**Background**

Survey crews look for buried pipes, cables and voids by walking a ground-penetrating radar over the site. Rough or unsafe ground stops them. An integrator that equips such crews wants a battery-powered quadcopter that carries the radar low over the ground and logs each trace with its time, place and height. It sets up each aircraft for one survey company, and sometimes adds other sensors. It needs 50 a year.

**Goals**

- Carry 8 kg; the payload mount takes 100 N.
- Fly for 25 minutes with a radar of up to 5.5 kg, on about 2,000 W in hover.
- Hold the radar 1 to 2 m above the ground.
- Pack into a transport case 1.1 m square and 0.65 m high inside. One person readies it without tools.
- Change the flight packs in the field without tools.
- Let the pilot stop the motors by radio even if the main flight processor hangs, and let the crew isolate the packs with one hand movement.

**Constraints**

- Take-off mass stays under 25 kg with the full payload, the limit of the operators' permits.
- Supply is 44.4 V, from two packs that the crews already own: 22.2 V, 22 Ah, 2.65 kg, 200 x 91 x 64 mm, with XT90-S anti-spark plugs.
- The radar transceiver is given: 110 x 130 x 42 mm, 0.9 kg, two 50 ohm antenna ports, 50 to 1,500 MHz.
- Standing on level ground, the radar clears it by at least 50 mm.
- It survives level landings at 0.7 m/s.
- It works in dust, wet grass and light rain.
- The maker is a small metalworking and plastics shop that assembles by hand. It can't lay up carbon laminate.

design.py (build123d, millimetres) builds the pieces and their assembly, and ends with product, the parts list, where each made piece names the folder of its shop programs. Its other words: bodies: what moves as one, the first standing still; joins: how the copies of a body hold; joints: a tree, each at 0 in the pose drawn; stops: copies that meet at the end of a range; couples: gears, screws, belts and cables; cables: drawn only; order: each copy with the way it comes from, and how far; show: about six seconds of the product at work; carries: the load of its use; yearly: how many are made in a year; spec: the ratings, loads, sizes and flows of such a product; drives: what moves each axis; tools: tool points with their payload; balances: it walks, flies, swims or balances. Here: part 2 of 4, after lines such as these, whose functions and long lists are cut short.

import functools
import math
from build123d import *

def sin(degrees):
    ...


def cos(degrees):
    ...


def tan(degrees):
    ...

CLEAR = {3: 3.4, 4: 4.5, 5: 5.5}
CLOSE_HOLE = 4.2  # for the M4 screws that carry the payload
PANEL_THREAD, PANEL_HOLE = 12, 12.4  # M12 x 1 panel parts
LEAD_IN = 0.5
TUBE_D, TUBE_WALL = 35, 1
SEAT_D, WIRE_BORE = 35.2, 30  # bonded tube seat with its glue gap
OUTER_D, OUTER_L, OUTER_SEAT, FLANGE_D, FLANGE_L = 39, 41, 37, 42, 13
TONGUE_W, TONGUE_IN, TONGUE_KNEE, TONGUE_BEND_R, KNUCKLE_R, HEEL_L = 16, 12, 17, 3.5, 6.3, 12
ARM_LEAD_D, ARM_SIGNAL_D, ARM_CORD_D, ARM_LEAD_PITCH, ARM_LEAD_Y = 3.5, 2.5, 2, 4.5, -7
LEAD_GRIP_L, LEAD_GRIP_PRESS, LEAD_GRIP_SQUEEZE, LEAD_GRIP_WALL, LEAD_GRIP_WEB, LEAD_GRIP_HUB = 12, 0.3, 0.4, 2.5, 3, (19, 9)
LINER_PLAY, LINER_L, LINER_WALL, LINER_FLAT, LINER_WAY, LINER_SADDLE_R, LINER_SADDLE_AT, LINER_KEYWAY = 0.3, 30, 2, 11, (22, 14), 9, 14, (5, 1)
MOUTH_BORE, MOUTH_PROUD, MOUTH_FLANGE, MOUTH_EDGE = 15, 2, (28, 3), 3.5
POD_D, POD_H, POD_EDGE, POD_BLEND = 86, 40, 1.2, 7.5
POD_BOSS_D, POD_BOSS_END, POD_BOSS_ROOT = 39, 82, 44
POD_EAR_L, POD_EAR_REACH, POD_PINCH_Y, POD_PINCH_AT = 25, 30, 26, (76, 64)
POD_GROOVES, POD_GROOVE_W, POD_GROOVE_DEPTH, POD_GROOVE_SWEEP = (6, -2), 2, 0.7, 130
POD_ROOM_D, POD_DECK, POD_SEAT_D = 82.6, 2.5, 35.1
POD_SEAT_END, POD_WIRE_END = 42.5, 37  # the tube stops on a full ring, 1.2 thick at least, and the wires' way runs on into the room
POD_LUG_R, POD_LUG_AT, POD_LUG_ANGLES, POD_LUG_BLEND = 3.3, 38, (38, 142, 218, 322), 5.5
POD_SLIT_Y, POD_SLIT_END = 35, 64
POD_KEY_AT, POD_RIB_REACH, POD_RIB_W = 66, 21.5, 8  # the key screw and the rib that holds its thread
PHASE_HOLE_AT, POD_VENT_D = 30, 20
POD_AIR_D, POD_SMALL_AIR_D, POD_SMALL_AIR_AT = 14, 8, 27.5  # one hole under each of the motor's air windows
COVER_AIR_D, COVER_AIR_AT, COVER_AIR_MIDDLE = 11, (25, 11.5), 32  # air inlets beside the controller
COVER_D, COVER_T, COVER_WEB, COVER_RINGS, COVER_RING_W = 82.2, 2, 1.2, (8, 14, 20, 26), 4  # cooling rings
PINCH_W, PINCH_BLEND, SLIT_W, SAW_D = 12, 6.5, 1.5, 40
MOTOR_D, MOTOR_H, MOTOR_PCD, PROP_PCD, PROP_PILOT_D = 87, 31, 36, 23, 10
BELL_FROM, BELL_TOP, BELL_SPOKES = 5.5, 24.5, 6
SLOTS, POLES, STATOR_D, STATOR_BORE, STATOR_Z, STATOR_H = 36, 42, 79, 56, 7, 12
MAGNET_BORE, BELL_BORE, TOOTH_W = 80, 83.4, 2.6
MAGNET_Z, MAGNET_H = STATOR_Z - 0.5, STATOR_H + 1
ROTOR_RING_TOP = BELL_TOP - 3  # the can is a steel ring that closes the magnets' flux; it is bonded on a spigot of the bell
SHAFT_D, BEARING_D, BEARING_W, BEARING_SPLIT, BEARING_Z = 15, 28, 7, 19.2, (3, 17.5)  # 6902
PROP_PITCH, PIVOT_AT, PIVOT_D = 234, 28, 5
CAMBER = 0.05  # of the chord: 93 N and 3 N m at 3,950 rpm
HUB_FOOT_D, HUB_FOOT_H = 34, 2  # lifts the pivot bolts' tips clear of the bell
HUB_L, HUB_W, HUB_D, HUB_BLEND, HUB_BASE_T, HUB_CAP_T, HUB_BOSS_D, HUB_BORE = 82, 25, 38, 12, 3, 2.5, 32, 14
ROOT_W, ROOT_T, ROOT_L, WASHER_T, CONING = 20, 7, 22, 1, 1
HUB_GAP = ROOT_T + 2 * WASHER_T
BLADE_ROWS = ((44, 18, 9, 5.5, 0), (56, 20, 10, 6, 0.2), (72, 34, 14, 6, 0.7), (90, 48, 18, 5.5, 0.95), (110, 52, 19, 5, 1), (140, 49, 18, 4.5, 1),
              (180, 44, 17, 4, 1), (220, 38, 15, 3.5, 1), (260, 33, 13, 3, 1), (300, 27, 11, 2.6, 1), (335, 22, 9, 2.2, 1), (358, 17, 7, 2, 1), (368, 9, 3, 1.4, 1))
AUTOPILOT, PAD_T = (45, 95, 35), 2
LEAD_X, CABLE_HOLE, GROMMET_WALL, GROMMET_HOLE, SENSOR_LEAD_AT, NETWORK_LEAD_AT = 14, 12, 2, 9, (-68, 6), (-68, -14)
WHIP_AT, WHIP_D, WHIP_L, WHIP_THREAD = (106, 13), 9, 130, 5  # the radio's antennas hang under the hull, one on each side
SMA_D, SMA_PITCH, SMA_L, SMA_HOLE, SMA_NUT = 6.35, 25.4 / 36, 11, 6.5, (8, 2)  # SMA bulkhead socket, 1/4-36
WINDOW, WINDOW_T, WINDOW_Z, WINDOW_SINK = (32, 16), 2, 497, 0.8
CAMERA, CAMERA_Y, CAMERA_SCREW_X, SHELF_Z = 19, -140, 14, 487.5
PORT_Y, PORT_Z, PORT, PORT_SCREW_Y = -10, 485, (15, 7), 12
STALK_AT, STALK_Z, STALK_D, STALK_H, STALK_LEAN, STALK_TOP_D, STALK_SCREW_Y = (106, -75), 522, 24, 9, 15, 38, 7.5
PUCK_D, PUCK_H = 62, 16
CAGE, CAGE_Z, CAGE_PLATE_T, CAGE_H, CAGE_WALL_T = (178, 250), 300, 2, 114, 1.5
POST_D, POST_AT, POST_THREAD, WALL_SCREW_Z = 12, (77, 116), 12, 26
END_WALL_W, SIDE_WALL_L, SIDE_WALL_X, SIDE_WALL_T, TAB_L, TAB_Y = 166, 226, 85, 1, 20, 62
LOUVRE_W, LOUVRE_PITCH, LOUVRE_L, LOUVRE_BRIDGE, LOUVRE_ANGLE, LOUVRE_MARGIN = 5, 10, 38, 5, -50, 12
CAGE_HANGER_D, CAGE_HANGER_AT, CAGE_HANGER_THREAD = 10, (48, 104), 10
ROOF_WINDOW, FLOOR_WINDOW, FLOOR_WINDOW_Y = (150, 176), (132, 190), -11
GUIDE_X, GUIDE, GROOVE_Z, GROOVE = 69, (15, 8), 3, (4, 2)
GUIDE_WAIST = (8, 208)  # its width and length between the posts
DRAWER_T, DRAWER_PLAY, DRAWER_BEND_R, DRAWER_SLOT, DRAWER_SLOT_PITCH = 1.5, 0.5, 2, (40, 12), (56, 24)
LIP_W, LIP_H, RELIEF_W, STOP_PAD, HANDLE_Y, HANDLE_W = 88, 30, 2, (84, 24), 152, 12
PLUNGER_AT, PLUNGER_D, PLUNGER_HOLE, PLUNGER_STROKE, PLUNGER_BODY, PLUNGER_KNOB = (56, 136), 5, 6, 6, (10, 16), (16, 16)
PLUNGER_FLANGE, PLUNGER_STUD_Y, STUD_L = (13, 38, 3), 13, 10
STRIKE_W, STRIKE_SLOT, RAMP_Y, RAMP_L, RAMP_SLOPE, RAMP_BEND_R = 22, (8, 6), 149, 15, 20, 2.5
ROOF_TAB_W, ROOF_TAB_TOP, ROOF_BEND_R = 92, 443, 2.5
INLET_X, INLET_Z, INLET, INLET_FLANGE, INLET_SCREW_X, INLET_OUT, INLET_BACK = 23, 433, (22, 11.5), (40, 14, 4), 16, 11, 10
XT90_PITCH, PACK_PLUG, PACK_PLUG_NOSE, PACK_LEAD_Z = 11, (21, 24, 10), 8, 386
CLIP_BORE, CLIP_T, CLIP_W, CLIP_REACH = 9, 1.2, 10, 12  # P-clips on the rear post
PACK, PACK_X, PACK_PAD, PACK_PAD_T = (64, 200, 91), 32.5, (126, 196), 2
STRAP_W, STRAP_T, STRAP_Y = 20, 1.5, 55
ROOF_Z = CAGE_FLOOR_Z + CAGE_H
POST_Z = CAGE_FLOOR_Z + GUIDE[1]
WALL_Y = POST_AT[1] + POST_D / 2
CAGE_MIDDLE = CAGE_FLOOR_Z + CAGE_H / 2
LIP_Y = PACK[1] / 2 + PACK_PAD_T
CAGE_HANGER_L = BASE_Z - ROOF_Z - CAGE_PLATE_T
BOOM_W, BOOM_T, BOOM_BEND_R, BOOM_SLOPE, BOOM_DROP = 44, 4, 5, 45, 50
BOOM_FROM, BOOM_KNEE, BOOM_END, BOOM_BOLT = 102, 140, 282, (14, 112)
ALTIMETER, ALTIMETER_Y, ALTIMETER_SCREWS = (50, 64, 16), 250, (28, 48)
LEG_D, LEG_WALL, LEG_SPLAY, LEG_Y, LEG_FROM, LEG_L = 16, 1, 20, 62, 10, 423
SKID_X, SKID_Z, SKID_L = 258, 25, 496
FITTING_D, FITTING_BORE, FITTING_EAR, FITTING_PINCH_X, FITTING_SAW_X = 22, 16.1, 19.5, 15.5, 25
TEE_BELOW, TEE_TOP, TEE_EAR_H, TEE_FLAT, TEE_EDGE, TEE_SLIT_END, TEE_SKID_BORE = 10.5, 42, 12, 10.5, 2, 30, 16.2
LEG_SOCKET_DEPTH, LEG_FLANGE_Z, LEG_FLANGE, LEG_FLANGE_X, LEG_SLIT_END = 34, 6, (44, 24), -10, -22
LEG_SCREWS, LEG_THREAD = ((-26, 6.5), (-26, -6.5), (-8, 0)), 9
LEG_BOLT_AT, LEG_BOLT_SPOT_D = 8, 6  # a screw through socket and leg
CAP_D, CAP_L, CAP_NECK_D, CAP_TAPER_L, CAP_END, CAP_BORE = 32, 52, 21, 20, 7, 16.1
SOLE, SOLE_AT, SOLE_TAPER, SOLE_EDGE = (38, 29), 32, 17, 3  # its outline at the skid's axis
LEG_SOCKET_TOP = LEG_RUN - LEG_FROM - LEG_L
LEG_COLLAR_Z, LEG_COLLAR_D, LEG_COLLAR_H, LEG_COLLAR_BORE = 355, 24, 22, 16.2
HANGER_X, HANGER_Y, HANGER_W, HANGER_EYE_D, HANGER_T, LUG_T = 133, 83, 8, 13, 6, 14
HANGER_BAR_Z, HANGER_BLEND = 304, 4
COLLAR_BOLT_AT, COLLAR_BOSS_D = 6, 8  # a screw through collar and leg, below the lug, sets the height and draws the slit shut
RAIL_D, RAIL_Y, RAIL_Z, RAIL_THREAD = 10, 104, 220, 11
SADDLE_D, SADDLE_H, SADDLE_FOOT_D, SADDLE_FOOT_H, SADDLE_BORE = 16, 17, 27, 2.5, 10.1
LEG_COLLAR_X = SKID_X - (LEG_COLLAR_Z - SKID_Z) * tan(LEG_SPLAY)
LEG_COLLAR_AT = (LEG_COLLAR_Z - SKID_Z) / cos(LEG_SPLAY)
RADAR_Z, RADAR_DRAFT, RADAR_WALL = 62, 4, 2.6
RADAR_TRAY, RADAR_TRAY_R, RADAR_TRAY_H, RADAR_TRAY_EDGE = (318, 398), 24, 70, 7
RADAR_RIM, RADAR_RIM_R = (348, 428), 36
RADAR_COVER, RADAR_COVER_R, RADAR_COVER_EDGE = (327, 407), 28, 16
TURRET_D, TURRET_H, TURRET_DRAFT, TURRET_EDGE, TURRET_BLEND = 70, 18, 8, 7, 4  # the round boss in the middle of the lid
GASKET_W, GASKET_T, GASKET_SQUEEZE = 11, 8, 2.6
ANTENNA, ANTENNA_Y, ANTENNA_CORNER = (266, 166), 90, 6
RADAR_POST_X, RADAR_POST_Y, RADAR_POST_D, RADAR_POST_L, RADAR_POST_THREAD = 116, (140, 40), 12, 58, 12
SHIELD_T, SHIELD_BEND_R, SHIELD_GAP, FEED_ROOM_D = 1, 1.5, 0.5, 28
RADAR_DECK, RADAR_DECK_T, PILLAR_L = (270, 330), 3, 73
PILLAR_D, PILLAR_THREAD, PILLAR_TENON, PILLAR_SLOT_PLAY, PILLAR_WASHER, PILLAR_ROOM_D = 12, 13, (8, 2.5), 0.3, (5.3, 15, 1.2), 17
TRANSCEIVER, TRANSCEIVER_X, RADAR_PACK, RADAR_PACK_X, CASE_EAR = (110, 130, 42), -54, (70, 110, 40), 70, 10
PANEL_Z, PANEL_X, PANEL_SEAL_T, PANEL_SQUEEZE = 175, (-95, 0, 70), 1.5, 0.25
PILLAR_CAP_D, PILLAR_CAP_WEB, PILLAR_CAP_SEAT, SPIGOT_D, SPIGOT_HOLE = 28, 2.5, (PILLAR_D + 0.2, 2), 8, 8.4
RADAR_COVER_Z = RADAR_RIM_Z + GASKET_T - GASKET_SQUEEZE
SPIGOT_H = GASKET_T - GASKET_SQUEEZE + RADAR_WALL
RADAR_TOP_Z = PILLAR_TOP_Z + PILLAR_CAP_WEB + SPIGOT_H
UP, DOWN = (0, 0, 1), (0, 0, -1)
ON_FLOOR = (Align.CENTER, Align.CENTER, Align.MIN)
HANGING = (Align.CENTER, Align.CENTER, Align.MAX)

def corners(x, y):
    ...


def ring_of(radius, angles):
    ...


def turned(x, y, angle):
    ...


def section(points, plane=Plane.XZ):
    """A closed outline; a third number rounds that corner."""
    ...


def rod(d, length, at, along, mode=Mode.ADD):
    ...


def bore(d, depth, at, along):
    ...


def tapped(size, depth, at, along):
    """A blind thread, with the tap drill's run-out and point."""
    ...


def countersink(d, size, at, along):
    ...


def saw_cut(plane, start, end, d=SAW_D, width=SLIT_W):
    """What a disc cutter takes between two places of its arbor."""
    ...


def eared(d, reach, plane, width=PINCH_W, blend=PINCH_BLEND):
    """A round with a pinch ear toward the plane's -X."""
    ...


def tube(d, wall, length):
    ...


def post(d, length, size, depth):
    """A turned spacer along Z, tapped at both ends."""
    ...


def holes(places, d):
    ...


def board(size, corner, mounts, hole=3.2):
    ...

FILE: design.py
def make_mouth_bush():
    """It goes in from the tube's side, and the tube's dowel stands behind its flange; x = 0 is the socket's face."""
    r, b, seat = TONGUE_IN - LINER_PLAY / 2, MOUTH_BORE / 2, OUTER_L - OUTER_SEAT
    flange, end = MOUTH_FLANGE[0] / 2, seat + MOUTH_FLANGE[1]
    with BuildPart() as liner:
        revolve(section([(-MOUTH_PROUD, b, MOUTH_EDGE), (-MOUTH_PROUD, r, LEAD_IN), (seat, r), (seat, flange), (end, flange), (end, b, MOUTH_EDGE)], Plane.XY), Axis.X)
    return liner.part


ARM_LEADS = ((ARM_LEAD_D, "red", -ARM_LEAD_PITCH), (ARM_LEAD_D, "black", 0), (ARM_SIGNAL_D, "white", ARM_LEAD_PITCH))  # and their heights at the fold


def make_lead_grip():
    """A rubber cup, pressed into a tube along Z; its hub squeezes the three leads, and the elastic cord is knotted behind its middle hole."""
    r = TUBE_D / 2 - TUBE_WALL + LEAD_GRIP_PRESS
    with BuildPart() as grip:
        Cylinder(r, LEAD_GRIP_L, align=ON_FLOOR)
        chamfer(grip.edges().filter_by(GeomType.CIRCLE), 1)
        bore(2 * (r - LEAD_GRIP_WALL), LEAD_GRIP_L, (0, 0, LEAD_GRIP_WEB), UP)
        with BuildSketch():
            with Locations((0, ARM_LEAD_Y)):
                SlotOverall(*LEAD_GRIP_HUB)
        extrude(amount=LEAD_GRIP_L)
        for d, place in [(d, (-z, ARM_LEAD_Y, 0)) for d, _, z in ARM_LEADS] + [(ARM_CORD_D, (0, 0, 0))]:
            bore(d - LEAD_GRIP_SQUEEZE, LEAD_GRIP_L, place, UP)
    return grip.part


POD_LUGS = ring_of(POD_LUG_AT, POD_LUG_ANGLES)
MOTOR_HOLES = ring_of(MOTOR_PCD / 2, range(45, 360, 90))
PROP_HOLES = ring_of(PROP_PCD / 2, range(45, 360, 90))
GROOVE_ARBOR_R = (POD_D + SAW_D) / 2 - POD_GROOVE_DEPTH
POD_LUG_THREAD = 8
POD_AIR, POD_SMALL_AIR = ring_of(PHASE_HOLE_AT, (90, 180, 270)), ring_of(POD_SMALL_AIR_AT, range(45, 360, 90))
COVER_AIR = corners(*COVER_AIR_AT) + ring_of(COVER_AIR_MIDDLE, (0, 180))


def pod_plan():
    ear_to = POD_EAR_L - POD_BOSS_END
    with BuildSketch() as plan:
        Circle(POD_D / 2)
        with Locations((-POD_BOSS_END, -POD_RIB_REACH)):
            Rectangle(POD_BOSS_END, 2 * POD_RIB_REACH, align=Align.MIN)
            Rectangle(POD_EAR_L, POD_RIB_REACH + POD_EAR_REACH, align=Align.MIN)
        fillet([v for v in plan.vertices() if abs(abs(v.Y) - POD_RIB_REACH) < 0.01 and v.X > ear_to - 0.01], POD_BLEND)
    return plan.sketch


def pod_room():
    """Round, less four lugs for the cover's screws that blend into the wall."""
    r, path, near = POD_ROOM_D / 2, POD_ROOM_D / 2 - POD_LUG_BLEND, POD_LUG_R + POD_LUG_BLEND
    spread = math.degrees(math.acos((path ** 2 + POD_LUG_AT ** 2 - near ** 2) / (2 * path * POD_LUG_AT)))
    with BuildSketch() as room:
        with BuildLine():
            for a, following in zip(POD_LUG_ANGLES, (*POD_LUG_ANGLES[1:], POD_LUG_ANGLES[0] + 360)):
                lug = Vector(turned(POD_LUG_AT, 0, a))
                before, after = (lug + (Vector(turned(path, 0, a + s * spread)) - lug) * (POD_LUG_R / near) for s in (-1, 1))
                RadiusArc(turned(r, 0, a - spread), before, -POD_LUG_BLEND)
                ThreePointArc(before, turned(POD_LUG_AT - POD_LUG_R, 0, a), after)
                RadiusArc(after, turned(r, 0, a + spread), -POD_LUG_BLEND)
                RadiusArc(turned(r, 0, a + spread), turned(r, 0, following - spread), -r)
        make_face()
    return room.sketch


def boss_outline():
    """The pinch ear on one side; on the other a low rib, whose flanks are tangent to the round."""
    flank = math.degrees(math.atan2(POD_RIB_W / 2, POD_RIB_REACH) + math.acos(POD_BOSS_D / 2 / math.hypot(POD_RIB_W / 2, POD_RIB_REACH)))
    with BuildSketch(Plane(origin=(-POD_BOSS_END, 0, 0), x_dir=(0, -1, 0), z_dir=(1, 0, 0))) as outline:
        add(eared(POD_BOSS_D, POD_EAR_REACH, Plane.XY))
        add(section([(0, 0), turned(POD_BOSS_D / 2, 0, -flank), (POD_RIB_REACH, -POD_RIB_W / 2), (POD_RIB_REACH, POD_RIB_W / 2), turned(POD_BOSS_D / 2, 0, flank)], Plane.XY))
    return outline.sketch


def make_motor_pod():
    half, boss_l = POD_H / 2, POD_BOSS_END - POD_BOSS_ROOT
    with BuildPart() as pod:
        extrude(pod_plan(), half, both=True)
        with BuildPart(mode=Mode.SUBTRACT):  # the tube clamp is round, with a pinch ear
            with Locations((-POD_BOSS_END, 0, 0)):
                Box(boss_l, POD_D, POD_D, align=(Align.MIN, Align.CENTER, Align.CENTER))
            extrude(boss_outline(), boss_l, dir=(1, 0, 0), mode=Mode.SUBTRACT)
        with BuildPart(mode=Mode.SUBTRACT):  # two rings and the chamfered foot
            with BuildSketch(Plane.XZ.rotated((0, 0, -POD_GROOVE_SWEEP))):
                with Locations([(GROOVE_ARBOR_R, z) for z in POD_GROOVES]):
                    Rectangle(SAW_D, POD_GROOVE_W)
                with Locations((POD_D / 2, -half)):
                    Rectangle(POD_EDGE * math.sqrt(2), POD_EDGE * math.sqrt(2), rotation=45)
            revolve(axis=Axis.Z, revolution_arc=2 * POD_GROOVE_SWEEP)
        with Locations([(x, y, -half) for x, y in ring_of(POD_D / 2 + 1, (POD_GROOVE_SWEEP, -POD_GROOVE_SWEEP))]):
            Cone(POD_EDGE + 1, 0, POD_EDGE + 1, align=ON_FLOOR, mode=Mode.SUBTRACT)
        for z in POD_GROOVES:
            for x, y in ring_of(GROOVE_ARBOR_R, (POD_GROOVE_SWEEP, -POD_GROOVE_SWEEP)):
                bore(SAW_D, POD_GROOVE_W, (x, y, z - POD_GROOVE_W / 2), UP)
        extrude(Pos(0, 0, -half) * pod_room(), POD_H - POD_DECK, dir=UP, mode=Mode.SUBTRACT)
        bore(POD_ROOM_D, COVER_T, (0, 0, -half), UP)
        bore(POD_SEAT_D, POD_BOSS_END - POD_SEAT_END, (-POD_BOSS_END, 0, 0), (1, 0, 0))
        bore(WIRE_BORE, POD_BOSS_END - POD_WIRE_END, (-POD_BOSS_END, 0, 0), (1, 0, 0))
        with Locations(Plane.YZ.offset(-POD_BOSS_END)):
            Cone(POD_SEAT_D / 2 + LEAD_IN, POD_SEAT_D / 2, LEAD_IN, align=ON_FLOOR, mode=Mode.SUBTRACT)
        saw_cut(Plane.XY, (-POD_BOSS_END - SAW_D, POD_SLIT_Y), (-POD_SLIT_END, POD_SLIT_Y))
        for x in POD_PINCH_AT:
            bore(3, PINCH_W, (-x, POD_PINCH_Y, PINCH_W / 2), DOWN)
            bore(CLEAR[3], PINCH_W, (-x, POD_PINCH_Y, 0), UP)
        bore(3, POD_RIB_REACH, (-POD_KEY_AT, 0, 0), (0, -1, 0))
        for x, y in POD_LUGS:
            tapped(3, POD_LUG_THREAD, (x, y, COVER_T - half), UP)
        for places, d in ((MOTOR_HOLES, CLEAR[4]), ([(0, 0)], POD_VENT_D), ([(PHASE_HOLE_AT, 0)], CABLE_HOLE), (POD_AIR, POD_AIR_D), (POD_SMALL_AIR, POD_SMALL_AIR_D)):
            extrude(Pos(0, 0, half) * holes(places, d), -POD_DECK, mode=Mode.SUBTRACT)
    return pod.part


def make_pod_cover():
    with BuildPart() as cover:
        Cylinder(COVER_D / 2, COVER_T, align=ON_FLOOR)
        chamfer(cover.edges().group_by(Axis.Z)[0], LEAD_IN)
        with BuildSketch():
            for r in reversed(COVER_RINGS):
                Circle(r + COVER_RING_W)
                Circle(r, mode=Mode.SUBTRACT)
        extrude(amount=COVER_T - COVER_WEB, mode=Mode.SUBTRACT)
        for places, d in ((POD_LUGS, CLEAR[3]), (COVER_AIR, COVER_AIR_D)):
            extrude(holes(places, d), COVER_T, mode=Mode.SUBTRACT)
    return cover.part


# ======== Propeller
def hub_outline():
    with BuildSketch() as outline:
        SlotOverall(HUB_L, HUB_W)
        Circle(HUB_D / 2)
        fillet([v for v in outline.vertices() if abs(math.hypot(v.X, v.Y) - HUB_D / 2) < 0.01 and abs(v.Y) > 1], HUB_BLEND)
    return outline.sketch


PIVOTS = [(PIVOT_AT, 0), (-PIVOT_AT, 0)]


def make_hub_base():
    with BuildPart() as hub:
        extrude(hub_outline(), HUB_BASE_T)
        Cylinder(HUB_BOSS_D / 2, HUB_BASE_T + HUB_GAP, align=ON_FLOOR)
        rod(HUB_FOOT_D, HUB_FOOT_H, (0, 0, 0), DOWN)
        bore(HUB_BORE, HUB_GAP, (0, 0, HUB_BASE_T), UP)
        for places, d in (([(0, 0)], PROP_PILOT_D), (PIVOTS, PIVOT_D), (PROP_HOLES, CLEAR[3])):
            extrude(holes(places, d), HUB_BASE_T + HUB_GAP, both=True, mode=Mode.SUBTRACT)
    return hub.part


def make_hub_cap():
    with BuildPart() as cap:
        extrude(hub_outline(), HUB_CAP_T)
        for places, d in (([(0, 0)], HUB_BORE), (PIVOTS, PIVOT_D), (PROP_HOLES, CLEAR[3])):
            extrude(holes(places, d), HUB_CAP_T, mode=Mode.SUBTRACT)
    return cap.part


def make_blade(hand):
    """About its pivot. hand: 1 turns anticlockwise seen from above, -1 clockwise."""
    with BuildPart() as blade:
        for r, chord, lead, thick, share in BLADE_ROWS:
            twist = share * math.degrees(math.atan(PROP_PITCH / (2 * math.pi * r)))
            camber = CAMBER * chord * share
            foil = [((1 - cos(a)) / 2, sin(a)) for a in range(0, 360, 30)]
            points = [turned(lead - chord * u, thick / 2 * v * (1 + share * 0.6 * (0.5 - u)) + camber * (4 * u * (1 - u) - 1), twist) for u, v in foil]
            with BuildSketch(Plane.YZ.offset(r - PIVOT_AT)):
                with BuildLine():
                    Spline([(hand * y, z + (r - BLADE_ROWS[0][0]) * tan(CONING)) for y, z in points], periodic=True)
                make_face()
        loft()
        with BuildSketch():
            Circle(ROOT_W / 2)
            Rectangle(ROOT_L, ROOT_W, align=(Align.MIN, Align.CENTER))
            Circle(PIVOT_D / 2 + 0.05, mode=Mode.SUBTRACT)
        extrude(amount=ROOT_T / 2, both=True)
    return blade.part


# ======== Motor, bought as one unit
def make_motor_base():
    hub, top = BEARING_D / 2 + 2, BEARING_Z[1] + BEARING_W
    web, rim = STATOR_Z + STATOR_H / 2, STATOR_BORE / 2
    with BuildPart() as base:
        revolve(section([(BEARING_D / 2, 0), (POD_D / 2, 0), (POD_D / 2, BELL_FROM - 1), (POD_D / 2 - 2, BELL_FROM - 1), (POD_D / 2 - 2, 2), (22, 2), (22, 7), (hub, 7), (hub, web - 1), (rim - 2, web - 1),
                         (rim - 2, STATOR_Z), (rim, STATOR_Z), (rim, STATOR_Z + STATOR_H), (rim - 2, STATOR_Z + STATOR_H), (rim - 2, web + 1), (hub, web + 1), (hub, top), (BEARING_D / 2, top),
                         (BEARING_D / 2, BEARING_Z[1]), (BEARING_D / 2 - 1, BEARING_Z[1]), (BEARING_D / 2 - 1, BEARING_Z[0] + BEARING_W), (BEARING_D / 2, BEARING_Z[0] + BEARING_W)]), Axis.Z)
        extrude(holes(ring_of(PHASE_HOLE_AT + 1, range(0, 360, 45)), CABLE_HOLE + 4), 2, mode=Mode.SUBTRACT)
        extrude(holes(MOTOR_HOLES, 4), 7, mode=Mode.SUBTRACT)
    return base.part


def make_stator_core():
    with BuildPart() as core:
        with BuildSketch(Plane.XY.offset(STATOR_Z)):
            Circle(STATOR_BORE / 2 + 2.5)
            with PolarLocations(STATOR_D / 2 - 0.1, SLOTS):
                Rectangle(10, TOOTH_W, align=(Align.MAX, Align.CENTER))
                Rectangle(1, 2 * TOOTH_W, align=(Align.MAX, Align.CENTER))
            Circle(STATOR_BORE / 2, mode=Mode.SUBTRACT)
        extrude(amount=STATOR_H)
    return core.part


def make_winding():
    inner = STATOR_BORE / 2 + 3
    with BuildPart() as winding:
        with Locations((0, 0, STATOR_Z + STATOR_H / 2)), PolarLocations(inner + 3.5, SLOTS):
            Box(7, TOOTH_W + 2.4, STATOR_H + 4)
            Box(7, TOOTH_W, STATOR_H, mode=Mode.SUBTRACT)
        with BuildSketch(Plane.XY.offset(STATOR_Z - 3)):
            Circle(inner + 3)
            Circle(inner - 2, mode=Mode.SUBTRACT)
        extrude(amount=1.5)
    return winding.part


def make_magnet_ring():
    with BuildPart() as magnets:
        with BuildSketch(Plane.XY.offset(MAGNET_Z)):
            Circle(BELL_BORE / 2)
            Circle(MAGNET_BORE / 2, mode=Mode.SUBTRACT)
            with PolarLocations(MAGNET_BORE / 2, POLES):
                Rectangle(3, 1, mode=Mode.SUBTRACT)
        extrude(amount=MAGNET_H)
    return magnets.part


def make_rotor_ring():
    with BuildPart() as ring:
        with BuildSketch(Plane.XY.offset(BELL_FROM)):
            Circle(MOTOR_D / 2)
            Circle(BELL_BORE / 2, mode=Mode.SUBTRACT)
        extrude(amount=ROTOR_RING_TOP - BELL_FROM)
    return ring.part


def make_motor_bell():
    r, seat, under, spigot = MOTOR_D / 2, BEARING_Z[1] + BEARING_W, BELL_TOP - 2.5, MAGNET_Z + MAGNET_H
    with BuildPart() as bell:
        revolve(section([(0, MOTOR_H + 2.5), (PROP_PILOT_D / 2 - 0.02, MOTOR_H + 2.5), (PROP_PILOT_D / 2 - 0.02, MOTOR_H), (18, MOTOR_H), (20, MOTOR_H - 2), (20, BELL_TOP), (r - 3, BELL_TOP), (r, ROTOR_RING_TOP),
                         (BELL_BORE / 2, ROTOR_RING_TOP), (BELL_BORE / 2, spigot), (MAGNET_BORE / 2, spigot), (MAGNET_BORE / 2, under - 1), (MAGNET_BORE / 2 - 1, under),
                         (17, under), (17, seat + 0.5), (SHAFT_D / 2 + 1.5, seat + 0.5), (SHAFT_D / 2 + 1.5, seat),
                         (SHAFT_D / 2, seat), (SHAFT_D / 2, BEARING_Z[0]), (3, BEARING_Z[0]), (3, seat), (0, seat)]), Axis.Z)
        with BuildSketch(Plane.XY.offset(under - 1)) as windows:
            Circle(r - 5)
            Circle(22, mode=Mode.SUBTRACT)
            with PolarLocations(30, BELL_SPOKES):
                Rectangle(24, 9, mode=Mode.SUBTRACT)
            fillet(windows.vertices(), 3)
        extrude(amount=5, mode=Mode.SUBTRACT)
        for x, y in PROP_HOLES:
            bore(3, MOTOR_H - seat, (x, y, MOTOR_H), DOWN)
    return bell.part


def make_shaft_cap():
    with BuildPart() as cap:
        rod(SHAFT_D + 3.5, 2, (0, 0, BEARING_Z[0]), DOWN)
        rod(6, 8, (0, 0, BEARING_Z[0]), UP)
    return cap.part


# ======== Battery cage
def louvres(width, height):
    """Slanted slots in staggered rows, cut short at the wall's margin."""
    half_x, half_y, step = width / 2 - LOUVRE_MARGIN, height / 2 - LOUVRE_MARGIN + 3, LOUVRE_L + LOUVRE_BRIDGE
    rows = int(width / LOUVRE_PITCH)
    with BuildSketch() as slots:
        for row in range(-rows, rows + 1):
            x, y = turned(0, row * LOUVRE_PITCH, LOUVRE_ANGLE)
            across = sorted((s * half_x - x) / cos(LOUVRE_ANGLE) for s in (1, -1))
            upright = sorted((s * half_y - y) / sin(LOUVRE_ANGLE) for s in (1, -1))
            for k in range(-4, 5):
                middle = (k + row % 2 / 2) * step
                start, end = max(middle - (LOUVRE_L - LOUVRE_W) / 2, across[0], upright[0]), min(middle + (LOUVRE_L - LOUVRE_W) / 2, across[1], upright[1])
                if end - start > LOUVRE_W:
                    with Locations(turned((start + end) / 2, row * LOUVRE_PITCH, LOUVRE_ANGLE)):
                        SlotCenterToCenter(end - start, LOUVRE_W, rotation=LOUVRE_ANGLE)
    return slots.sketch


def cage_plate():
    with BuildSketch() as plan:
        RectangleRounded(*CAGE, CAGE[0] / 2 - POST_AT[0])
        with Locations(corners(*POST_AT)):
            Circle(CLEAR[5] / 2, mode=Mode.SUBTRACT)
        with Locations(corners(SIDE_WALL_X, TAB_Y)):
            Rectangle(SIDE_WALL_T + 0.5, TAB_L + 0.4, mode=Mode.SUBTRACT)
    return plan.sketch


STRAP_X = PACK_X + PACK[0] / 2 + STRAP_T / 2
BOOM_BOLTS = [(BOOM_BOLT[0], BOOM_BOLT[1]), (-BOOM_BOLT[0], BOOM_BOLT[1])]


PLUNGER_PLACES = [(s * PLUNGER_AT[0], PLUNGER_AT[1]) for s in (1, -1)]
PLUNGER_STUDS = [(x, y + s * PLUNGER_STUD_Y) for x, y in PLUNGER_PLACES for s in (1, -1)]
STRIKE_END = RAMP_Y - 2  # where the flat plan hands over to the bend


def floor_plan():
    """Two tongues at the rear carry the slots for the plungers."""
    with BuildSketch() as plan:
        add(cage_plate())
        with Locations([(x, STRIKE_END) for x, _ in PLUNGER_PLACES]):
            Rectangle(STRIKE_W, STRIKE_END - WALL_Y, align=(Align.CENTER, Align.MAX))
        fillet([v for v in plan.vertices() if abs(v.Y - CAGE[1] / 2) < 0.01 and abs(v.X) < GUIDE_X], 3)
        with Locations((0, FLOOR_WINDOW_Y)):
            RectangleRounded(*FLOOR_WINDOW, 8, mode=Mode.SUBTRACT)
        with Locations(PLUNGER_PLACES):
            RectangleRounded(*STRIKE_SLOT, 2, mode=Mode.SUBTRACT)
        add(holes(BOOM_BOLTS, 4), mode=Mode.SUBTRACT)
    return plan.sketch


def make_cage_floor():
    t, shift = CAGE_PLATE_T, CAGE_PLATE_T * tan(RAMP_SLOPE / 2)
    y, z = RAMP_Y + RAMP_L * cos(RAMP_SLOPE), t - RAMP_L * sin(RAMP_SLOPE)
    ramp = [(STRIKE_END, t), (RAMP_Y, t, RAMP_BEND_R + t), (y, z), (y - t * sin(RAMP_SLOPE), z - t * cos(RAMP_SLOPE)), (RAMP_Y - shift, 0, RAMP_BEND_R), (STRIKE_END, 0)]
    with BuildPart() as floor:
        extrude(floor_plan(), t)
        for x, _ in PLUNGER_PLACES:
            extrude(section(ramp, Plane.YZ.offset(x)), STRIKE_W / 2, both=True)
    return floor.part


def upstand(y, t, radius, width, top):
    """A flange bent up from a sheet on z = 0; its inner face is at y."""
    s = math.copysign(1, y)
    root = y - s * (radius + 1)
    extrude(section([(root, 0), (y + s * t, 0, radius + t), (y + s * t, top), (y, top), (y, t, radius), (root, t)], Plane.YZ), width / 2, both=True)


ROOF_TAB_Y = CAGE[1] / 2 - CAGE_PLATE_T


def roof_plan():
    with BuildSketch() as plan:
        add(cage_plate())
        RectangleRounded(*ROOF_WINDOW, 4, mode=Mode.SUBTRACT)
        add(holes(corners(*CAGE_HANGER_AT), CLEAR[4]), mode=Mode.SUBTRACT)
        with Locations((0, ROOF_TAB_Y - ROOF_BEND_R - 1)):
            Rectangle(ROOF_TAB_W + 2 * RELIEF_W, CAGE[1], align=(Align.CENTER, Align.MIN), mode=Mode.SUBTRACT)
    return plan.sketch


def inlet_openings():
    with BuildSketch() as openings:
        with GridLocations(2 * INLET_X, 0, 2, 1):
            RectangleRounded(INLET[0] + 0.6, INLET[1] + 0.6, 1)
            with GridLocations(2 * INLET_SCREW_X, 0, 2, 1):
                Circle(CLEAR[3] / 2)
    return openings.sketch


def make_cage_roof():
    with BuildPart() as roof:
        extrude(roof_plan(), CAGE_PLATE_T)
        upstand(ROOF_TAB_Y, CAGE_PLATE_T, ROOF_BEND_R, ROOF_TAB_W, ROOF_TAB_TOP - ROOF_Z)
        extrude(Plane.XZ.offset(-ROOF_TAB_Y) * Pos(0, INLET_Z - ROOF_Z) * inlet_openings(), -CAGE_PLATE_T, mode=Mode.SUBTRACT)
    return roof.part


def make_tray_guide():
    """Its inner face is x = 0; it lies between the floor and two posts."""
    with BuildPart() as guide:
        Box(GUIDE[0], 2 * WALL_Y, GUIDE[1], align=(Align.MIN, Align.CENTER, Align.MIN))
        with Locations((0, 0, GROOVE_Z)):
            Box(GROOVE[0], 2 * WALL_Y, GROOVE[1], align=(Align.MIN, Align.CENTER, Align.MIN), mode=Mode.SUBTRACT)
        with Locations((GUIDE_WAIST[0], 0, 0)):
            Box(GUIDE[0], GUIDE_WAIST[1], GUIDE[1], align=(Align.MIN, Align.CENTER, Align.MIN), mode=Mode.SUBTRACT)
        extrude(holes(GUIDE_HOLES, CLEAR[5]), GUIDE[1], mode=Mode.SUBTRACT)
    return guide.part


GUIDE_HOLES = [(POST_AT[0] - GUIDE_X, s * POST_AT[1]) for s in (1, -1)]
LIP_ROOT = LIP_Y - DRAWER_BEND_R - 1


def drawer_plan():
    """Two tapered tongues lead it into the guides and stop on the front wall; the rear lip leaves the handle's opening."""
    half, gap, taper = GUIDE_X + GROOVE[0] - DRAWER_PLAY, LIP_W / 2 + RELIEF_W, GROOVE[0]
    side = [(gap, -LIP_ROOT), (gap, -WALL_Y, 2), (half - taper, -WALL_Y), (half, 3 * taper - WALL_Y), (half, HANDLE_Y + HANDLE_W, 12)]
    with BuildSketch() as plan:
        add(section(side + [(-p[0], *p[1:]) for p in reversed(side)], Plane.XY))
        add(section([(gap, LIP_ROOT), (gap, HANDLE_Y, 6), (-gap, HANDLE_Y, 6), (-gap, LIP_ROOT)], Plane.XY), mode=Mode.SUBTRACT)
        with Locations(corners(STRAP_X, STRAP_Y)):
            RectangleRounded(STRAP_T + 2, STRAP_W + 2, 1, mode=Mode.SUBTRACT)
        with GridLocations(*DRAWER_SLOT_PITCH, 2, 8):
            SlotOverall(*DRAWER_SLOT, mode=Mode.SUBTRACT)
        add(holes(PLUNGER_PLACES, PLUNGER_HOLE), mode=Mode.SUBTRACT)
        add(holes(PLUNGER_STUDS, 3), mode=Mode.SUBTRACT)
    return plan.sketch


def make_battery_tray():
    with BuildPart() as tray:
        extrude(drawer_plan(), DRAWER_T, dir=UP)
        for s in (1, -1):
            upstand(s * LIP_Y, DRAWER_T, DRAWER_BEND_R, LIP_W, LIP_H)
    return tray.part


def make_stop_pad():
    with BuildPart() as pad:
        with BuildSketch():
            RectangleRounded(*STOP_PAD, 3)
        extrude(amount=PACK_PAD_T)
    return pad.part


def make_cage_end_wall():
    with BuildPart() as wall:
        with BuildSketch():
            RectangleRounded(END_WALL_W, CAGE_H - 1, 2)
            add(louvres(END_WALL_W - 14, CAGE_H), mode=Mode.SUBTRACT)
            with Locations(corners(POST_AT[0], WALL_SCREW_Z)):
                Circle(CLEAR[4] / 2, mode=Mode.SUBTRACT)
        extrude(amount=CAGE_WALL_T)
    return wall.part


def make_cage_side_wall():
    with BuildPart() as wall:
        with BuildSketch():
            Rectangle(SIDE_WALL_L, CAGE_H)
            with GridLocations(2 * TAB_Y, 0, 2, 1):
                Rectangle(TAB_L, CAGE_H + 2 * CAGE_PLATE_T)
            add(louvres(SIDE_WALL_L, CAGE_H), mode=Mode.SUBTRACT)
        extrude(amount=SIDE_WALL_T)
    return wall.part


def make_cage_post():
    with BuildPart() as part:
        add(post(POST_D, ROOF_Z - POST_Z, 5, POST_THREAD))
        for s in (1, -1):
            bore(4, POST_D, (0, POST_D / 2, CAGE_MIDDLE - POST_Z + s * WALL_SCREW_Z), (0, -1, 0))
    return part.part


def make_cage_hanger():
    return post(CAGE_HANGER_D, CAGE_HANGER_L, 4, CAGE_HANGER_THREAD)


def make_battery_pad():
    with BuildPart() as pad:
        with BuildSketch():
            RectangleRounded(*PACK_PAD, 5)
        extrude(amount=PACK_PAD_T)
    return pad.part


BOOM_FOOT = BOOM_KNEE + BOOM_DROP / tan(BOOM_SLOPE)

ALTIMETER_HOLES = [(x, ALTIMETER_Y + y) for x, y in corners(ALTIMETER_SCREWS[0] / 2, ALTIMETER_SCREWS[1] / 2)]


def make_altimeter_boom():
    """Its top face starts at z = 0, under the cage floor."""
    shift, outer = BOOM_T * tan(BOOM_SLOPE / 2), BOOM_BEND_R + BOOM_T
    with BuildPart() as boom:
        extrude(section([(BOOM_FROM, 0), (BOOM_KNEE, 0, outer), (BOOM_FOOT, -BOOM_DROP, BOOM_BEND_R), (BOOM_END, -BOOM_DROP), (BOOM_END, -BOOM_DROP - BOOM_T),
                         (BOOM_FOOT - shift, -BOOM_DROP - BOOM_T, outer), (BOOM_KNEE - shift, -BOOM_T, BOOM_BEND_R), (BOOM_FROM, -BOOM_T)], Plane.YZ), BOOM_W / 2, both=True)
        for places, size in ((BOOM_BOLTS, 4), (ALTIMETER_HOLES, 3)):
            extrude(holes(places, CLEAR[size]), -BOOM_DROP - BOOM_T, mode=Mode.SUBTRACT)
    return boom.part


# ======== Landing gear; the tubes lie along X; in the leg's socket and tee Z runs up the leg, -X is inboard
LEG_BOLTS = (LEG_COLLAR_AT - COLLAR_BOLT_AT - LEG_FROM, LEG_L - LEG_BOLT_AT)


def make_leg():
    """Both cross holes lie fore and aft, where a landing doesn't stretch the wall."""
    with BuildPart() as leg:
        add(tube(LEG_D, LEG_WALL, LEG_L))
        for x in LEG_BOLTS:
            bore(CLEAR[3], LEG_D, (x, -LEG_D / 2, 0), (0, 1, 0))
    return leg.part


def make_skid():
    with BuildPart() as skid:
        add(tube(LEG_D, LEG_WALL, SKID_L))
        for s in (1, -1):
            bore(CLEAR[3], LEG_D, (SKID_L / 2 + s * LEG_Y, 0, LEG_D / 2), DOWN)
    return skid.part


def pinch(z, slit_from, slit_to):
    """The slit and the screw of a leg fitting."""
    saw_cut(Plane.XZ, (-FITTING_SAW_X, slit_from), (-FITTING_SAW_X, slit_to))
    bore(3, PINCH_W, (-FITTING_PINCH_X, -PINCH_W / 2, z), (0, 1, 0))
    bore(CLEAR[3], PINCH_W, (-FITTING_PINCH_X, 0, z), (0, 1, 0))


LEG_SEAT = Plane(origin=(0, 0, LEG_SOCKET_TOP), x_dir=(cos(LEG_SPLAY), 0, -sin(LEG_SPLAY)), z_dir=(sin(LEG_SPLAY), 0, cos(LEG_SPLAY)))
LEG_PINCH_Z, TEE_PINCH_Z = 7 - LEG_SOCKET_DEPTH, TEE_TOP - TEE_EAR_H / 2


def leg_flange():
    with BuildSketch(Plane.XY.offset(LEG_FLANGE_Z)) as flange:
        with Locations((LEG_FLANGE_X, 0)):
            RectangleRounded(*LEG_FLANGE, 6)
    return flange.sketch


def make_leg_socket():
    with BuildPart() as socket:
        extrude(eared(FITTING_D, FITTING_EAR, Plane.XY.offset(-LEG_SOCKET_DEPTH)), LEG_SOCKET_DEPTH + LEG_FLANGE_Z)
        extrude(leg_flange(), 30)
        split(bisect_by=LEG_SEAT, keep=Keep.BOTTOM)
        bore(FITTING_BORE, LEG_SOCKET_DEPTH, (0, 0, 0), DOWN)
        with Locations((0, 0, -LEG_SOCKET_DEPTH)):
            Cone(FITTING_BORE / 2 + LEAD_IN, FITTING_BORE / 2, LEAD_IN, align=ON_FLOOR, mode=Mode.SUBTRACT)
        pinch(LEG_PINCH_Z, LEG_SLIT_END - SAW_D, LEG_SLIT_END)
        bore(LEG_BOLT_SPOT_D, 1, (0, TEE_FLAT, -LEG_BOLT_AT), (0, 1, 0))
        for d, s in ((CLEAR[3], 1), (3, -1)):
            bore(d, FITTING_D / 2, (0, 0, -LEG_BOLT_AT), (0, s, 0))
        for x, y in LEG_SCREWS:
            tapped(4, LEG_THREAD, LEG_SEAT.from_local_coords((x, y)), -LEG_SEAT.z_dir)
    return socket.part


def tee_outline():
    with BuildSketch(Plane.XY.offset(-TEE_BELOW)) as outline:
        Circle(FITTING_D / 2)
        split(bisect_by=Plane.YZ.offset(TEE_FLAT), keep=Keep.BOTTOM)
    return outline.sketch


def make_skid_tee():
    """About the skid's axis, which is Y."""
    r, seat = FITTING_D / 2, FITTING_BORE / 2
    with BuildPart() as tee:
        revolve(section([(0, -TEE_BELOW), (r - TEE_EDGE, -TEE_BELOW), (r, TEE_EDGE - TEE_BELOW), (r, TEE_TOP - TEE_EAR_H), (0, TEE_TOP - TEE_EAR_H)]), Axis.Z)
        split(bisect_by=Plane.YZ.offset(TEE_FLAT), keep=Keep.BOTTOM)
        with BuildSketch(Plane.XZ):
            Circle(TEE_SKID_BORE / 2)
        extrude(amount=FITTING_D, both=True, mode=Mode.SUBTRACT)
        extrude(eared(FITTING_D, FITTING_EAR, Plane.XY.offset(TEE_TOP - TEE_EAR_H)), TEE_EAR_H)
        revolve(section([(0, LEG_FROM), (seat, LEG_FROM), (seat, TEE_TOP - LEAD_IN), (seat + LEAD_IN, TEE_TOP), (0, TEE_TOP)]), Axis.Z, mode=Mode.SUBTRACT)
        pinch(TEE_PINCH_Z, TEE_SLIT_END + SAW_D, TEE_SLIT_END)
        bore(CLEAR[3], FITTING_D, (0, 0, 0), (1, 0, 0))
        bore(3, FITTING_D, (0, 0, 0), (-1, 0, 0))
    return tee.part


def make_skid_cap():
    """Its mouth is at z = 0 and its sole toward -Y; it is bonded to the skid while the aircraft stands on it."""
    with BuildPart() as cap:
        with BuildSketch(Plane.XZ):
            with Locations((0, SOLE_AT)):
                SlotOverall(*SOLE, rotation=90)
        extrude(amount=SKID_Z, taper=SOLE_TAPER)
        fillet(cap.edges().group_by(Axis.Y)[0], SOLE_EDGE)
        revolve(section([(0, 0), (CAP_NECK_D / 2, 0), (CAP_D / 2, CAP_TAPER_L, 30), (CAP_D / 2, CAP_L, 10), (0, CAP_L)]), Axis.Z)
        bore(CAP_BORE, CAP_L - CAP_END, (0, 0, 0), UP)
        countersink(CAP_BORE, LEAD_IN, (0, 0, 0), UP)
    return cap.part


# ======== Payload mount
@functools.cache
def make_leg_collar():
    """Upright about the point where the leg passes, for the front leg on +X; its slit faces outward."""
    leg = Plane.XY.rotated((0, -LEG_SPLAY, 0))
    face, lug_y, bolt = HANGER_X - LEG_COLLAR_X, LEG_Y - HANGER_Y, leg.from_local_coords((0, -LEG_COLLAR_D / 2, -COLLAR_BOLT_AT))
    with BuildPart() as collar:
        with Locations(leg):
            Cylinder(LEG_COLLAR_D / 2, LEG_COLLAR_H)
        with BuildSketch(Plane.YZ.offset(face)):
            SlotCenterPoint((lug_y / 2, 0), (lug_y, 0), LEG_COLLAR_H - 6)
        extrude(amount=-LUG_T)
        rod(COLLAR_BOSS_D, LEG_COLLAR_D + 1, bolt - (0, 0.5, 0), (0, 1, 0))
        with Locations(leg):
            Cylinder(LEG_COLLAR_BORE / 2, 2 * LEG_COLLAR_H, mode=Mode.SUBTRACT)
            Box(LEG_COLLAR_D, SLIT_W, 2 * LEG_COLLAR_H, align=(Align.MIN, Align.CENTER, Align.CENTER), mode=Mode.SUBTRACT)
        bore(CLEAR[3], LEG_COLLAR_D + 1, bolt - (0, 0.5, 0), (0, 1, 0))
        bore(CLOSE_HOLE, LUG_T, (face, lug_y, 0), (-1, 0, 0))
    return collar.part


def make_mirrored_leg_collar():
    with BuildPart() as collar:
        add(make_leg_collar())
        mirror(about=Plane.XZ, mode=Mode.REPLACE)
    return collar.part


HANGER_H, HANGER_BAR = LEG_COLLAR_Z - RAIL_Z, HANGER_BAR_Z - RAIL_Z
HANGER_HOLES = [(s * y, z) for s in (1, -1) for y, z in ((RAIL_Y, 0), (HANGER_Y, HANGER_H))]


def make_hanger():
    """One side's two struts and the bar between them, which keeps the payload from swinging fore and aft."""
    reach = RAIL_Y + (HANGER_Y - RAIL_Y) * HANGER_BAR / HANGER_H
    with BuildPart() as hanger:
        with BuildSketch() as frame:
            with Locations((0, HANGER_BAR)):
                Rectangle(2 * reach, HANGER_W)
            for s in (1, -1):
                SlotCenterPoint((s * (RAIL_Y + HANGER_Y) / 2, HANGER_H / 2), (s * RAIL_Y, 0), HANGER_W)
            with Locations(HANGER_HOLES):
                Circle(HANGER_EYE_D / 2)
            fillet([v for v in frame.vertices() if abs(abs(v.Y - HANGER_BAR) - HANGER_W / 2) < 0.01], HANGER_BLEND)
            add(holes(HANGER_HOLES, CLOSE_HOLE), mode=Mode.SUBTRACT)
        extrude(amount=HANGER_T)
    return hanger.part


def make_rail():
    with BuildPart() as rail:
        add(post(RAIL_D, 2 * HANGER_X, 4, RAIL_THREAD))
        for s in (1, -1):
            bore(CLOSE_HOLE, RAIL_D, (-RAIL_D / 2, 0, HANGER_X + s * RADAR_POST_X), (1, 0, 0))
    return rail.part


def make_rail_saddle():
    r, foot = SADDLE_D / 2, SADDLE_FOOT_D / 2
    with BuildPart() as saddle:
        revolve(section([(0, 0), (foot, 0), (foot, SADDLE_FOOT_H - 1), (foot - 1, SADDLE_FOOT_H), (r, SADDLE_FOOT_H), (r, SADDLE_H - 2), (r - 2, SADDLE_H), (0, SADDLE_H)]), Axis.Z)
        bore(SADDLE_BORE, SADDLE_D, (-r, 0, RAIL_Z - RADAR_TOP_Z), (1, 0, 0))
        bore(CLOSE_HOLE, SADDLE_H, (0, 0, 0), UP)
    return saddle.part


# ======== Radar
RADAR_POSTS = [p for y in RADAR_POST_Y for p in corners(RADAR_POST_X, y)]
PILLARS = corners(RADAR_POST_X, RAIL_Y)
ANTENNA_HOLES = [(s * RADAR_POST_X, y - ANTENNA_Y) for y in RADAR_POST_Y for s in (1, -1)]
RADAR_COVER_H = RADAR_TOP_Z - RADAR_COVER_Z


def dome(size, corner, height, edge, inset=0):
    """A drafted box with rounded corners that stands on z = 0."""
    with BuildPart() as box:
        with BuildSketch():
            RectangleRounded(size[0] - 2 * inset, size[1] - 2 * inset, corner - inset)
        extrude(amount=height - inset, taper=RADAR_DRAFT)
        fillet(box.edges().group_by(Axis.Z)[-1], edge - inset)
    return box.part


def panel_place(x):
    rise = PANEL_Z - RADAR_COVER_Z
    return Plane(origin=(x, RADAR_COVER[1] / 2 - rise * tan(RADAR_DRAFT), rise), x_dir=(1, 0, 0), z_dir=(0, cos(RADAR_DRAFT), sin(RADAR_DRAFT)))


def turret(inset=0):
    """It stands on the lid's top, z = 0, and reaches a little into it."""
    foot, top, low = TURRET_D / 2 - inset / cos(TURRET_DRAFT) + inset * tan(TURRET_DRAFT), TURRET_H - inset, -inset
    reach = foot + 2 * (TURRET_BLEND + inset)
    with BuildPart() as boss:
        revolve(section([(0, low - 1), (reach, low - 1), (reach, low), (foot, low, TURRET_BLEND + inset), (foot - TURRET_H * tan(TURRET_DRAFT), top, TURRET_EDGE - inset), (0, top)]), Axis.Z)
    return boss.part


def make_radar_cover():
    with BuildPart() as cover:
        for inset, mode in ((0, Mode.ADD), (RADAR_WALL, Mode.SUBTRACT)):
            add(dome(RADAR_COVER, RADAR_COVER_R, RADAR_COVER_H, RADAR_COVER_EDGE, inset), mode=mode)
            add(Pos(0, 0, RADAR_COVER_H) * turret(inset), mode=mode)
        extrude(holes(PILLARS, SPIGOT_HOLE), RADAR_COVER_H, mode=Mode.SUBTRACT)
        for x in PANEL_X:
            wall = panel_place(x)
            bore(PANEL_HOLE, 10, wall.origin + wall.z_dir * 5, -wall.z_dir)
    return cover.part


def radar_rim():
    with BuildSketch() as rim:
        RectangleRounded(*RADAR_RIM, RADAR_RIM_R)
    return rim.sketch


def make_radar_tray():
    """Bottom up, as it is formed."""
    with BuildPart() as tray:
        add(dome(RADAR_TRAY, RADAR_TRAY_R, RADAR_TRAY_H, RADAR_TRAY_EDGE))
        extrude(radar_rim(), RADAR_WALL)
        fillet(tray.faces().filter_by(Axis.Z).sort_by(Axis.Z)[1].inner_wires()[0].edges(), RADAR_WALL)
        add(dome(RADAR_TRAY, RADAR_TRAY_R, RADAR_TRAY_H, RADAR_TRAY_EDGE, RADAR_WALL), mode=Mode.SUBTRACT)
        extrude(holes(RADAR_POSTS, CLEAR[4]), RADAR_TRAY_H, mode=Mode.SUBTRACT)
    return tray.part


def make_radar_gasket():
    """It is centred under the cover's wall."""
    with BuildPart() as gasket:
        with BuildSketch():
            for grown, mode in ((GASKET_W - RADAR_WALL, Mode.ADD), (-GASKET_W - RADAR_WALL, Mode.SUBTRACT)):
                RectangleRounded(RADAR_COVER[0] + grown, RADAR_COVER[1] + grown, RADAR_COVER_R + grown / 2, mode=mode)
        extrude(amount=GASKET_T)
    return gasket.part


def make_radar_pillar():
    """Its shoulder stands on the deck, z = 0."""
    flats, tenon = PILLAR_TENON
    with BuildPart() as pillar:
        rod(PILLAR_D, PILLAR_L + tenon, (0, 0, -tenon), UP)
        chamfer(pillar.edges().filter_by(GeomType.CIRCLE), LEAD_IN)
        with GridLocations(0, flats + PILLAR_D, 1, 2):
            Box(PILLAR_D, PILLAR_D, tenon, align=HANGING, mode=Mode.SUBTRACT)
        tapped(5, PILLAR_THREAD, (0, 0, -tenon), UP)
        tapped(4, PILLAR_THREAD, (0, 0, PILLAR_L), DOWN)
    return pillar.part


def make_pillar_cap():
    """It sits over its pillar's top, z = 0; its spigot holds the seal and locates the cover."""
    r, spigot, top, (seat, skirt) = PILLAR_CAP_D / 2, SPIGOT_D / 2, PILLAR_CAP_WEB + SPIGOT_H, PILLAR_CAP_SEAT
    with BuildPart() as cap:
        revolve(section([(0, -skirt), (r, -skirt), (r, PILLAR_CAP_WEB), (spigot, PILLAR_CAP_WEB), (spigot, top - LEAD_IN), (spigot - LEAD_IN, top), (0, top)]), Axis.Z)
        bore(seat, skirt, (0, 0, 0), DOWN)
        bore(CLOSE_HOLE, top, (0, 0, 0), UP)
    return cap.part


def make_antenna_board():
    return board(ANTENNA, ANTENNA_CORNER, ANTENNA_HOLES, 4.3)


def make_antenna_post():
    return post(RADAR_POST_D, RADAR_POST_L, 4, RADAR_POST_THREAD)


SHIELD_H = RADAR_POST_L - SHIELD_GAP
SHIELD_FLAT = [size - 2 * (SHIELD_T + SHIELD_BEND_R) for size in ANTENNA]
SHIELD_RELIEF = 1
SHIELD_PILLARS = [(x, y - ANTENNA_Y) for x, y in PILLARS if y > 0]  # room for the pillars' screws


def make_antenna_shield():
    """The underside of its top is z = 0; four walls hang from it."""
    outer = SHIELD_BEND_R + SHIELD_T
    with BuildPart() as shield:
        Box(*SHIELD_FLAT, SHIELD_T, align=ON_FLOOR)
        for plane, across, along in ((Plane.XZ, *SHIELD_FLAT), (Plane.YZ, *SHIELD_FLAT[::-1])):
            for s in (1, -1):
                a, b, c = s * (across / 2 - 1), s * (across / 2 + SHIELD_BEND_R), s * (across / 2 + outer)
                extrude(section([(a, 0), (b, 0, SHIELD_BEND_R), (b, -SHIELD_H), (c, -SHIELD_H), (c, SHIELD_T, outer), (a, SHIELD_T)], plane), along / 2 - SHIELD_RELIEF, both=True)
        extrude(holes(SHIELD_HOLES, CLEAR[4]), SHIELD_T, mode=Mode.SUBTRACT)
        extrude(holes(SHIELD_PILLARS, PILLAR_ROOM_D), SHIELD_T, mode=Mode.SUBTRACT)
        bore(GROMMET_HOLE, SHIELD_T, (0, 0, 0), UP)
    return shield.part


def case_holes(size, x):
    return [(x + dx, dy) for dx, dy in corners(size[0] / 2 - CASE_EAR, size[1] / 2 + CASE_EAR / 2)]


CASE_HOLES = case_holes(TRANSCEIVER, TRANSCEIVER_X) + case_holes(RADAR_PACK, RADAR_PACK_X)
SHIELD_HOLES = ANTENNA_HOLES + [(s * x, y - ANTENNA_Y) for x, y in CASE_HOLES if y > 0 for s in (1, -1)]  # also clears the case screws' tips, at either end


def make_radar_deck():
    with BuildPart() as deck:
        with BuildSketch():
            RectangleRounded(*RADAR_DECK, 12)
            with Locations(corners(56, 125)):
                RectangleRounded(84, 50, 10, mode=Mode.SUBTRACT)
            with Locations(PILLARS):
                RectangleRounded(PILLAR_D + 1, PILLAR_TENON[0] + PILLAR_SLOT_PLAY, 1, mode=Mode.SUBTRACT)
        extrude(amount=RADAR_DECK_T)
        for places, d in ((RADAR_POSTS, CLEAR[4]), (CASE_HOLES, 3), ([(0, ANTENNA_Y), (0, -ANTENNA_Y)], FEED_ROOM_D)):
            extrude(holes(places, d), RADAR_DECK_T, mode=Mode.SUBTRACT)
    return deck.part


# ======== Bought units
def case(size, radius=3):
    with BuildPart() as box:
        with BuildSketch():
            RectangleRounded(*size[:2], radius)
        extrude(amount=size[2])
        chamfer(box.edges().group_by(Axis.Z)[-1], 1)
    return box.part


def finned_case(size, fins):
    with BuildPart() as box:
        add(case(size))
        with Locations((0, 0, size[2])), GridLocations(size[0] / (fins + 1), 0, fins, 1):
            Box(size[0] / (fins + 1) / 2, size[1] - 10, 2, align=HANGING, mode=Mode.SUBTRACT)
    return box.part


def flanged_case(size):
    with BuildPart() as box:
        add(finned_case(size, 6))
        Box(size[0] - 8, size[1] + 2 * CASE_EAR, 2.5, align=ON_FLOOR)
        extrude(holes(case_holes(size, 0), CLEAR[3]), 2.5, mode=Mode.SUBTRACT)
    return box.part


def make_autopilot():
    with BuildPart() as unit:
        add(case((*AUTOPILOT[:2], AUTOPILOT[2] / 2)))
        add(case((38, 38, AUTOPILOT[2])))
        with Locations([(0, y, AUTOPILOT[2] / 2) for y in (-40, -30, 30, 40)]), GridLocations(18, 0, 2, 1):
            Box(13, 4.5, 4, align=HANGING, mode=Mode.SUBTRACT)
    return unit.part


def make_receiver():
    r = PUCK_D / 2
    with BuildPart() as puck:
        revolve(section([(0, 0), (r - 6, 0), (r, 4), (r, 7), (r - 10, PUCK_H - 1, 14), (0, PUCK_H)]), Axis.Z)
        for s in (1, -1):
            bore(3, 6, (-STALK_LEAN, s * STALK_SCREW_Y, 0), UP)
    return puck.part


def make_camera():
    with BuildPart() as camera:
        Box(CAMERA, CAMERA - 3, CAMERA - 1, align=ON_FLOOR)
        Box(2 * CAMERA_SCREW_X + 7, 8, 2, align=ON_FLOOR)
        rod(11, 14, (0, 0, WINDOW_Z - SHELF_Z), (0, -1, 0))
        extrude(holes([(CAMERA_SCREW_X, 0), (-CAMERA_SCREW_X, 0)], CLEAR[3]), 2, mode=Mode.SUBTRACT)
    return camera.part


def make_service_port():
    """Its face is x = 0."""
    with BuildPart() as port:
        with BuildSketch(Plane.YZ):
            SlotOverall(2 * PORT_SCREW_Y + 8, 9)
            with GridLocations(2 * PORT_SCREW_Y, 0, 2, 1):
                Circle(1.5, mode=Mode.SUBTRACT)
        extrude(amount=-6)
        Box(14, 14, 8, align=(Align.MAX, Align.CENTER, Align.CENTER))
        with BuildSketch(Plane.YZ):
            SlotOverall(8.4, 2.6)  # USB-C
        extrude(amount=-6, mode=Mode.SUBTRACT)
    return port.part


def panel_part(button):
    """A switch or a socket with an M12 x 1 body; the panel's face is z = 0."""
    with BuildPart() as unit:
        rod(PANEL_THREAD, 12, (0, 0, 0), DOWN)
        rod(9, 17, (0, 0, 0), DOWN)
        Cone(8, 7, 2, align=ON_FLOOR)
        if button:
            rod(10, 3.5, (0, 0, 0), UP)
        else:
            bore(8, 8, (0, 0, 2), DOWN)
    return unit.part


def make_altimeter():
    with BuildPart() as unit:
        Box(*ALTIMETER, align=HANGING)
        fillet(unit.edges().filter_by(Axis.Z), 6)
        chamfer(unit.edges().group_by(Axis.Z)[0], 3)
        for x, y in ALTIMETER_HOLES:
            bore(3, 7, (x, y - ALTIMETER_Y, 0), DOWN)
    return unit.part


def make_battery():
    with BuildPart() as pack:
        Box(*PACK, align=ON_FLOOR)
        fillet(pack.edges().filter_by(Axis.Y), 4)
    return pack.part


def make_battery_socket():
    """XT90 panel inlet; the face of its flange is y = 0."""
    with BuildPart() as socket:
        with BuildSketch(Plane.XZ):
            RectangleRounded(*INLET_FLANGE[:2], 3)
            with GridLocations(2 * INLET_SCREW_X, 0, 2, 1):
                Circle(1.5, mode=Mode.SUBTRACT)
        extrude(amount=INLET_FLANGE[2])
        with BuildSketch(Plane.XZ.offset(INLET_BACK)):
            RectangleRounded(*INLET, 1)
        extrude(amount=-INLET_BACK - INLET_OUT)
        with Locations((0, INLET_OUT, 0)):
            Box(INLET[0] - 2, 2 * PACK_PLUG_NOSE, INLET[1] - 2, mode=Mode.SUBTRACT)
    return socket.part


def make_battery_plug():
    """Its leads leave straight from the back."""
    with BuildPart() as plug:
        Box(*PACK_PLUG, align=(Align.CENTER, Align.MIN, Align.CENTER))
        chamfer(plug.edges().filter_by(Axis.Y), 1)
        Box(INLET[0] - 1.96, PACK_PLUG_NOSE, INLET[1] - 1.96, align=(Align.CENTER, Align.MAX, Align.CENTER))
    return plug.part


def make_plunger_body():
    """The face of its flange is z = 0."""
    with BuildPart() as body:
        with BuildSketch():
            SlotOverall(PLUNGER_FLANGE[1], PLUNGER_FLANGE[0], rotation=90)
            with GridLocations(0, 2 * PLUNGER_STUD_Y, 1, 2):
                Circle(CLEAR[3] / 2, mode=Mode.SUBTRACT)
        extrude(amount=PLUNGER_FLANGE[2])
        rod(*PLUNGER_BODY, (0, 0, 0), UP)
        bore(PLUNGER_D + 0.05, PLUNGER_BODY[1], (0, 0, 0), UP)
    return body.part


def make_plunger_pin():
    """With its knob; lifted, its tip is flush with the tray's underside."""
    r, tip, neck, foot = PLUNGER_D / 2, -DRAWER_T - PLUNGER_STROKE, PLUNGER_BODY[0] / 2, PLUNGER_BODY[1]
    knob, top = PLUNGER_KNOB[0] / 2, foot + PLUNGER_KNOB[1]
    with BuildPart() as pin:
        revolve(section([(0, tip), (r, tip, 1), (r, foot), (neck, foot), (neck, top - 8), (knob, top - 5, 1), (knob, top, 3), (0, top)]), Axis.Z)
    return pin.part


def make_cable_clip():
    """A P-clip; its foot lies on y = 0, with its screw at the origin."""
    r = CLIP_BORE / 2 + CLIP_T
    with BuildPart() as clip:
        with BuildSketch():
            with Locations((-CLIP_REACH, 0)):
                Rectangle(CLIP_REACH + CLIP_W / 2, 2 * CLIP_T, align=Align.MIN)
            with Locations((-CLIP_REACH, r)):
                Circle(r)
                Circle(CLIP_BORE / 2, mode=Mode.SUBTRACT)
        extrude(amount=CLIP_W / 2, both=True)
        bore(CLEAR[4], 2 * CLIP_T, (0, 0, 0), (0, 1, 0))
    return clip.part


def make_whip_socket():
    with BuildPart() as socket:
        hexagon(*SMA_NUT)
        rod(4, 8, (0, 0, 0), UP)
        rod(SMA_D, SMA_L, (0, 0, 0), DOWN)
    return socket.part


def make_whip():
    """Its mouth is z = 0."""
    r = WHIP_D / 2
    with BuildPart() as whip:
        revolve(section([(0, 0), (r + 0.5, 0), (r + 0.5, -24), (r, -26), (r - 1, -WHIP_L, 3), (0, -WHIP_L)]), Axis.Z)
        bore(SMA_D, WHIP_THREAD, (0, 0, 0), DOWN)
    return whip.part
